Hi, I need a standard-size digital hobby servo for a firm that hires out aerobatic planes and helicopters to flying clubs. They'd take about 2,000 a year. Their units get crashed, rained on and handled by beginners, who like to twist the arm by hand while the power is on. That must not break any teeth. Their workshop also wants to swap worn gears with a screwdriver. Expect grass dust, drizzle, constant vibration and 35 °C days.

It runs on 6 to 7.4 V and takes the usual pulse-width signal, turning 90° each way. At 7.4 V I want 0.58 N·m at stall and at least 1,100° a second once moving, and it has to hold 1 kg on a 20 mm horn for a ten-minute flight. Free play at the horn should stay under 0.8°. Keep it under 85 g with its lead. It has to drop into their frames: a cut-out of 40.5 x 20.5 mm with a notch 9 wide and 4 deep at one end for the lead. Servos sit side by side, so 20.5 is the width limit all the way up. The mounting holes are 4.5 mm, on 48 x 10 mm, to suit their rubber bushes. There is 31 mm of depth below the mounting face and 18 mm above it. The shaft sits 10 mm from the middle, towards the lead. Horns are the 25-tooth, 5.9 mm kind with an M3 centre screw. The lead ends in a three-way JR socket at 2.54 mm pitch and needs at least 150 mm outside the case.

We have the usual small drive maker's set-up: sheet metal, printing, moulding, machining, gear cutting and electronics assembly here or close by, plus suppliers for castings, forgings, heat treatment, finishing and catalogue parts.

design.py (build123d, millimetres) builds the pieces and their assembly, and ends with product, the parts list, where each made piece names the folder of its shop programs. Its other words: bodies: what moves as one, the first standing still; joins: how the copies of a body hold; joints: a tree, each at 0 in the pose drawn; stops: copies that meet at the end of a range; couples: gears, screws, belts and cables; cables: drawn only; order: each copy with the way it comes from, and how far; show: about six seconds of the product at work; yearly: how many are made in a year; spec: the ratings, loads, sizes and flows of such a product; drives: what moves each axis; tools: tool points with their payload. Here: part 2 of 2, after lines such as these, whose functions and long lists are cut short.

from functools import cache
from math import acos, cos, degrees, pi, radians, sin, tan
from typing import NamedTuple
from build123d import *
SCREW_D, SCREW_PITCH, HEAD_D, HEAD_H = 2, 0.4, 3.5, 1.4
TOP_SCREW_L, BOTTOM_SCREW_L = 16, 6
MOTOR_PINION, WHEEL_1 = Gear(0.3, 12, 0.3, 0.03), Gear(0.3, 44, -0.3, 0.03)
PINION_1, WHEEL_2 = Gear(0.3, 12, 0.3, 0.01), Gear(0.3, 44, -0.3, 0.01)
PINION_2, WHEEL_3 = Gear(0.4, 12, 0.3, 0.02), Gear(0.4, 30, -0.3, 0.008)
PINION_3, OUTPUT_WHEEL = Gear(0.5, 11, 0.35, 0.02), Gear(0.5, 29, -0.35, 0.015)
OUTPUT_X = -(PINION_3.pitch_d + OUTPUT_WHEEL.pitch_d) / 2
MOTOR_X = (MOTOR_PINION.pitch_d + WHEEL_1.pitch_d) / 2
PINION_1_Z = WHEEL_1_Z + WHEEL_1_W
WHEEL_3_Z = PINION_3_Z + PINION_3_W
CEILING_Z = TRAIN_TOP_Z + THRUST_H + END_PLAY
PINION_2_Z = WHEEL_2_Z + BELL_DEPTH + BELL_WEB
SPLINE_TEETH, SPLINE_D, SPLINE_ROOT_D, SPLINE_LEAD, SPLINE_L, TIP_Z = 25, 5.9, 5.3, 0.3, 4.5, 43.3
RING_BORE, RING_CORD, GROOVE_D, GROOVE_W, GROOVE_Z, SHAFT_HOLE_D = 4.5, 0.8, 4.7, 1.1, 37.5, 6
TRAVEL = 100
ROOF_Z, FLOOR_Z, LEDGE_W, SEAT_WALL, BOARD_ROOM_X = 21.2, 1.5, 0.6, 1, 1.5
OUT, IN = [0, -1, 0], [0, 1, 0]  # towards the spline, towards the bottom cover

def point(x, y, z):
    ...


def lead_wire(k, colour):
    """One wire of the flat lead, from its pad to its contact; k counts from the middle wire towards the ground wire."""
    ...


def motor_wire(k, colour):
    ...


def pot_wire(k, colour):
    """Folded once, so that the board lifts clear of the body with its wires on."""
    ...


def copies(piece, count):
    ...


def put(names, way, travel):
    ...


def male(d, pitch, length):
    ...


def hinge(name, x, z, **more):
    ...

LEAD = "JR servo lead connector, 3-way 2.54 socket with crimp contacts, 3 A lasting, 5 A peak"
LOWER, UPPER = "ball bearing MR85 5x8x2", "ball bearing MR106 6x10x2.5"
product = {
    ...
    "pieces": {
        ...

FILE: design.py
        "Lower bearing outer ring": {"bought": LOWER, "material": "bearing steel 100Cr6", "finish": "steel", "grams": 0.15},
        "Upper bearing inner ring": {"bought": UPPER, "material": "bearing steel 100Cr6", "finish": "steel", "grams": 0.2},
        "Upper bearing outer ring": {"bought": UPPER, "material": "bearing steel 100Cr6", "finish": "steel", "grams": 0.35},
        "Shaft ring": {"bought": f"ORING {RING_BORE}x{RING_CORD}", "material": "rubber NBR"},
        "Centre pin": {"bought": "hardened ground dowel pin 2 m6 x 14", "material": "bearing steel 100Cr6", "finish": "steel", "grams": 0.34},
        "Outer pin": {"bought": "hardened ground dowel pin 2 m6 x 9.5", "material": "bearing steel 100Cr6", "finish": "steel", "grams": 0.23},
        "Top screw": {"bought": "cross-recess small pan head screw GB/T 823 M2x16, with locking patch", "material": "steel", "finish": "nickel", "grams": 0.4,
                      "threads": male(SCREW_D, SCREW_PITCH, TOP_SCREW_L)},
        "Bottom screw": {"bought": "cross-recess small pan head screw GB/T 823 M2x6, with locking patch", "material": "steel", "finish": "nickel", "grams": 0.2,
                         "threads": male(SCREW_D, SCREW_PITCH, BOTTOM_SCREW_L)},
        "Screw ring": {"bought": "ORING 2x0.4", "material": "rubber NBR"},
        "Potentiometer screw": {"bought": "ISO7045 M1.6x6"},  # set with thread locker
        "Plug housing": {"bought": LEAD, "material": "PA6", "finish": "black plastic", "grams": 0.2},
        "Plug contact": {"bought": LEAD, "material": "phosphor bronze", "finish": "gold", "grams": 0.08},
    },
    "bodies": {
        "case": ["Middle body-1", "Centre pin-1"],
        "output": ["Output gear-1", "Potentiometer key-1", "Potentiometer shaft-1", "Lower bearing outer ring-1", "Upper bearing inner ring-1"],
        "gear 3": ["Third wheel-1", "Third pinion-1", "Gear bush-2"],
        "gear 2": ["Second wheel-1", "Second pinion-1", "Gear bush-1"],
        "gear 1": ["First wheel-1", "First pinion-1"],
        "rotor": ["Motor rotor-1", "Motor pinion-1"],
    },
    "joins": [
        ["Motor stator-1", "Middle body-1", "glue"],
        ["Motor pinion-1", "Motor rotor-1", "press"],
        ["First pinion-1", "First wheel-1", "glue"],
        ["Second pinion-1", "Second wheel-1", "press"],
        ["Third pinion-1", "Third wheel-1", "press"],
        ["Gear bush-1", "Second pinion-1", "glue"],
        ["Gear bush-2", "Third pinion-1", "glue"],
        ["Lower bearing outer ring-1", "Output gear-1", "press"],
        ["Potentiometer key-1", "Output gear-1", "press"],
        ["Potentiometer shaft-1", "Potentiometer key-1", "press"],
        ["Outer pin-1", "Middle body-1", "press"],
        *[[f"Insulating pad-{k}", "Control board-1", "glue"] for k in (1, 2)],
        ["Name label-1", "Gear cover-1", "glue"],
        *[["Oval label-1", piece, "glue"] for piece in ("Middle body-1", "Bottom cover-1")],
    ],
    "joints": [
        hinge("output", OUTPUT_X, CEILING_Z, range=[-TRAVEL, TRAVEL]),  # from stop to stop; the controller uses 90 each way
        hinge("gear 3", 0, WHEEL_3_Z),
        hinge("gear 2", MOTOR_X, PINION_2_Z),
        hinge("gear 1", 0, PINION_1_Z),
        hinge("rotor", MOTOR_X, ROOF_Z),
    ],
    "stops": [{"joint": "output", "at": end, "between": ["Output gear-1", "Middle body-1"]} for end in (-TRAVEL, TRAVEL)],
    "couples": [
        {"follows": "gear 3", "drive": "output", "ratio": -OUTPUT_WHEEL.teeth / PINION_3.teeth, "between": ["Third pinion-1", "Output gear-1"]},
        {"follows": "gear 2", "drive": "gear 3", "ratio": -WHEEL_3.teeth / PINION_2.teeth, "between": ["Second pinion-1", "Third wheel-1"]},
        {"follows": "gear 1", "drive": "gear 2", "ratio": -WHEEL_2.teeth / PINION_1.teeth, "between": ["First pinion-1", "Second wheel-1"]},
        {"follows": "rotor", "drive": "gear 1", "ratio": -WHEEL_1.teeth / MOTOR_PINION.teeth, "between": ["Motor pinion-1", "First wheel-1"]},
    ],
    # At 7.4 V: 12 mN m x 88.6 x 0.63 gives 0.67 N m at stall, and the 0.58 is still met at an efficiency of 0.55;
    # the rated torque takes 1.1 A; 19000 rpm, less the drag of grease and ring, gives 1230 degrees a second
    "drives": [{"joint": "output", "by": ["Motor stator-1", "Motor rotor-1"], "rated": 0.21, "peak": 0.58, "speed": 1230, "brake": False}],
    # The horn is the user's: the 1 kg hangs on a 20 mm horn and asks 0.196 N m; the point given is the spline's tip
    "tools": [{"on": "Output gear-1", "at": point(OUTPUT_X, 0, TIP_Z), "payload_kg": 1}],
    # Supply: 6 to 7.4 V from the receiver, 3.3 A at stall, by the red and brown 22 AWG wires of the lead to J1.
    # Logic: 3.3 V, 10 mA, from the regulator U2 on the board.
    # Command: pulses on the orange wire of the lead to J1, through R1 to the controller U1, whose firmware is loaded by the test pads.
    # Motor: bridge Q1 to Q4 (5 A), two 24 AWG wires from the pads M1; both low sides on brake it.
    # A shunt in the bridge's ground return lets U1 cut a lasting stall back to 1.1 A.
    # Potentiometer: 3.3 V, wiper and ground, three 30 AWG wires from the pads RV1; the wiper goes through R3 to U1's converter.
    # There is no brake, fan or stop button: the receiver's switch cuts the supply.
    "cables": [
        lead_wire(1, "#5b3430"), lead_wire(0, "#d8281c"), lead_wire(-1, "#f39a1a"),
        motor_wire(1, "red"), motor_wire(-1, "black"),
        pot_wire(-1, "red"), pot_wire(0, "white"), pot_wire(1, "black"),
    ],
    "order": [
        {"put": ["Middle body-1"]},
        put(["Outer pin-1"], OUT, 6),
        # Gear 1 slides under the bridge from the side, and the centre pin slips in through it; a jig plate holds both while the underside is fitted
        {"group": "gear 1", "steps": [{"put": ["First wheel-1"]}, put(["First pinion-1"], OUT, 3)]},
        put(["@gear 1"], [0, 0, 1], 18),
        put(["Centre pin-1"], OUT, 15),
        {"group": "motor", "steps": [{"put": ["Motor stator-1", "Motor rotor-1"]}, put(["Motor pinion-1"], OUT, 5)]},
        put(["@motor"], IN, 26),
        put(["Potentiometer-1", "Potentiometer shaft-1"], IN, 32),
        put(copies("Potentiometer screw", 2), IN, 24),
        # Board and grommet go in together, with the lead threaded and soldered and its plug already on
        put(["Control board-1"], IN, 5),
        put(["Grommet-1"], IN, 7),
        put(copies("Insulating pad", 2), IN, 4),
        put(["Seam seal-1"], IN, 5),
        put(["Bottom cover-1"], IN, 5),
        put(copies("Screw ring", 8)[:4], IN, 2),
        put(copies("Bottom screw", 4), IN, 9),
        {"group": "output", "steps": [{"put": ["Output gear-1"]}, put(["Potentiometer key-1"], IN, 7),
                                      put(["Lower bearing inner ring-1", "Lower bearing outer ring-1"], IN, 4)]},
        put(["@output"], OUT, 11),
        {"group": "gear 2", "steps": [{"put": ["Second wheel-1"]}, put(["Second pinion-1"], OUT, 3), put(["Gear bush-1"], OUT, 7)]},
        put(["@gear 2"], OUT, 18),
        {"group": "gear 3", "steps": [{"put": ["Third pinion-1"]}, put(["Third wheel-1"], OUT, 4), put(["Gear bush-2"], OUT, 7)]},
        put(["@gear 3"], OUT, 17),
        put(["Upper bearing inner ring-1", "Upper bearing outer ring-1"], OUT, 10),
        put(["Shaft ring-1"], OUT, 8),
        put(["Seam seal-2"], OUT, 22),
        put(["Gear cover-1"], OUT, 22),
        put(copies("Screw ring", 8)[4:], OUT, 9),
        put(copies("Top screw", 4), OUT, 25),
        put(["Name label-1"], OUT, 8),
        put(["Oval label-1"], [1, 0, 0], 10),
        put(["Plug housing-1", *copies("Plug contact", 3)], [0, 0, 1], 22),
    ],
    "show": [
        {"move": {"output": 90}, "seconds": 1.2},
        {"move": {"output": -90}, "seconds": 2},
        {"move": {"output": 30}, "seconds": 1},
        {"move": {"output": -30}, "seconds": 0.8},
        {"move": {"output": 0}, "seconds": 1},
    ],
    "spec": {
        "grams": 72,
        "volts": 7.4,
        "mates": [["Output gear-1", "M3"]],
        "loads": [{"joint": "output", "newton_metres": 0.58}],
    },
}
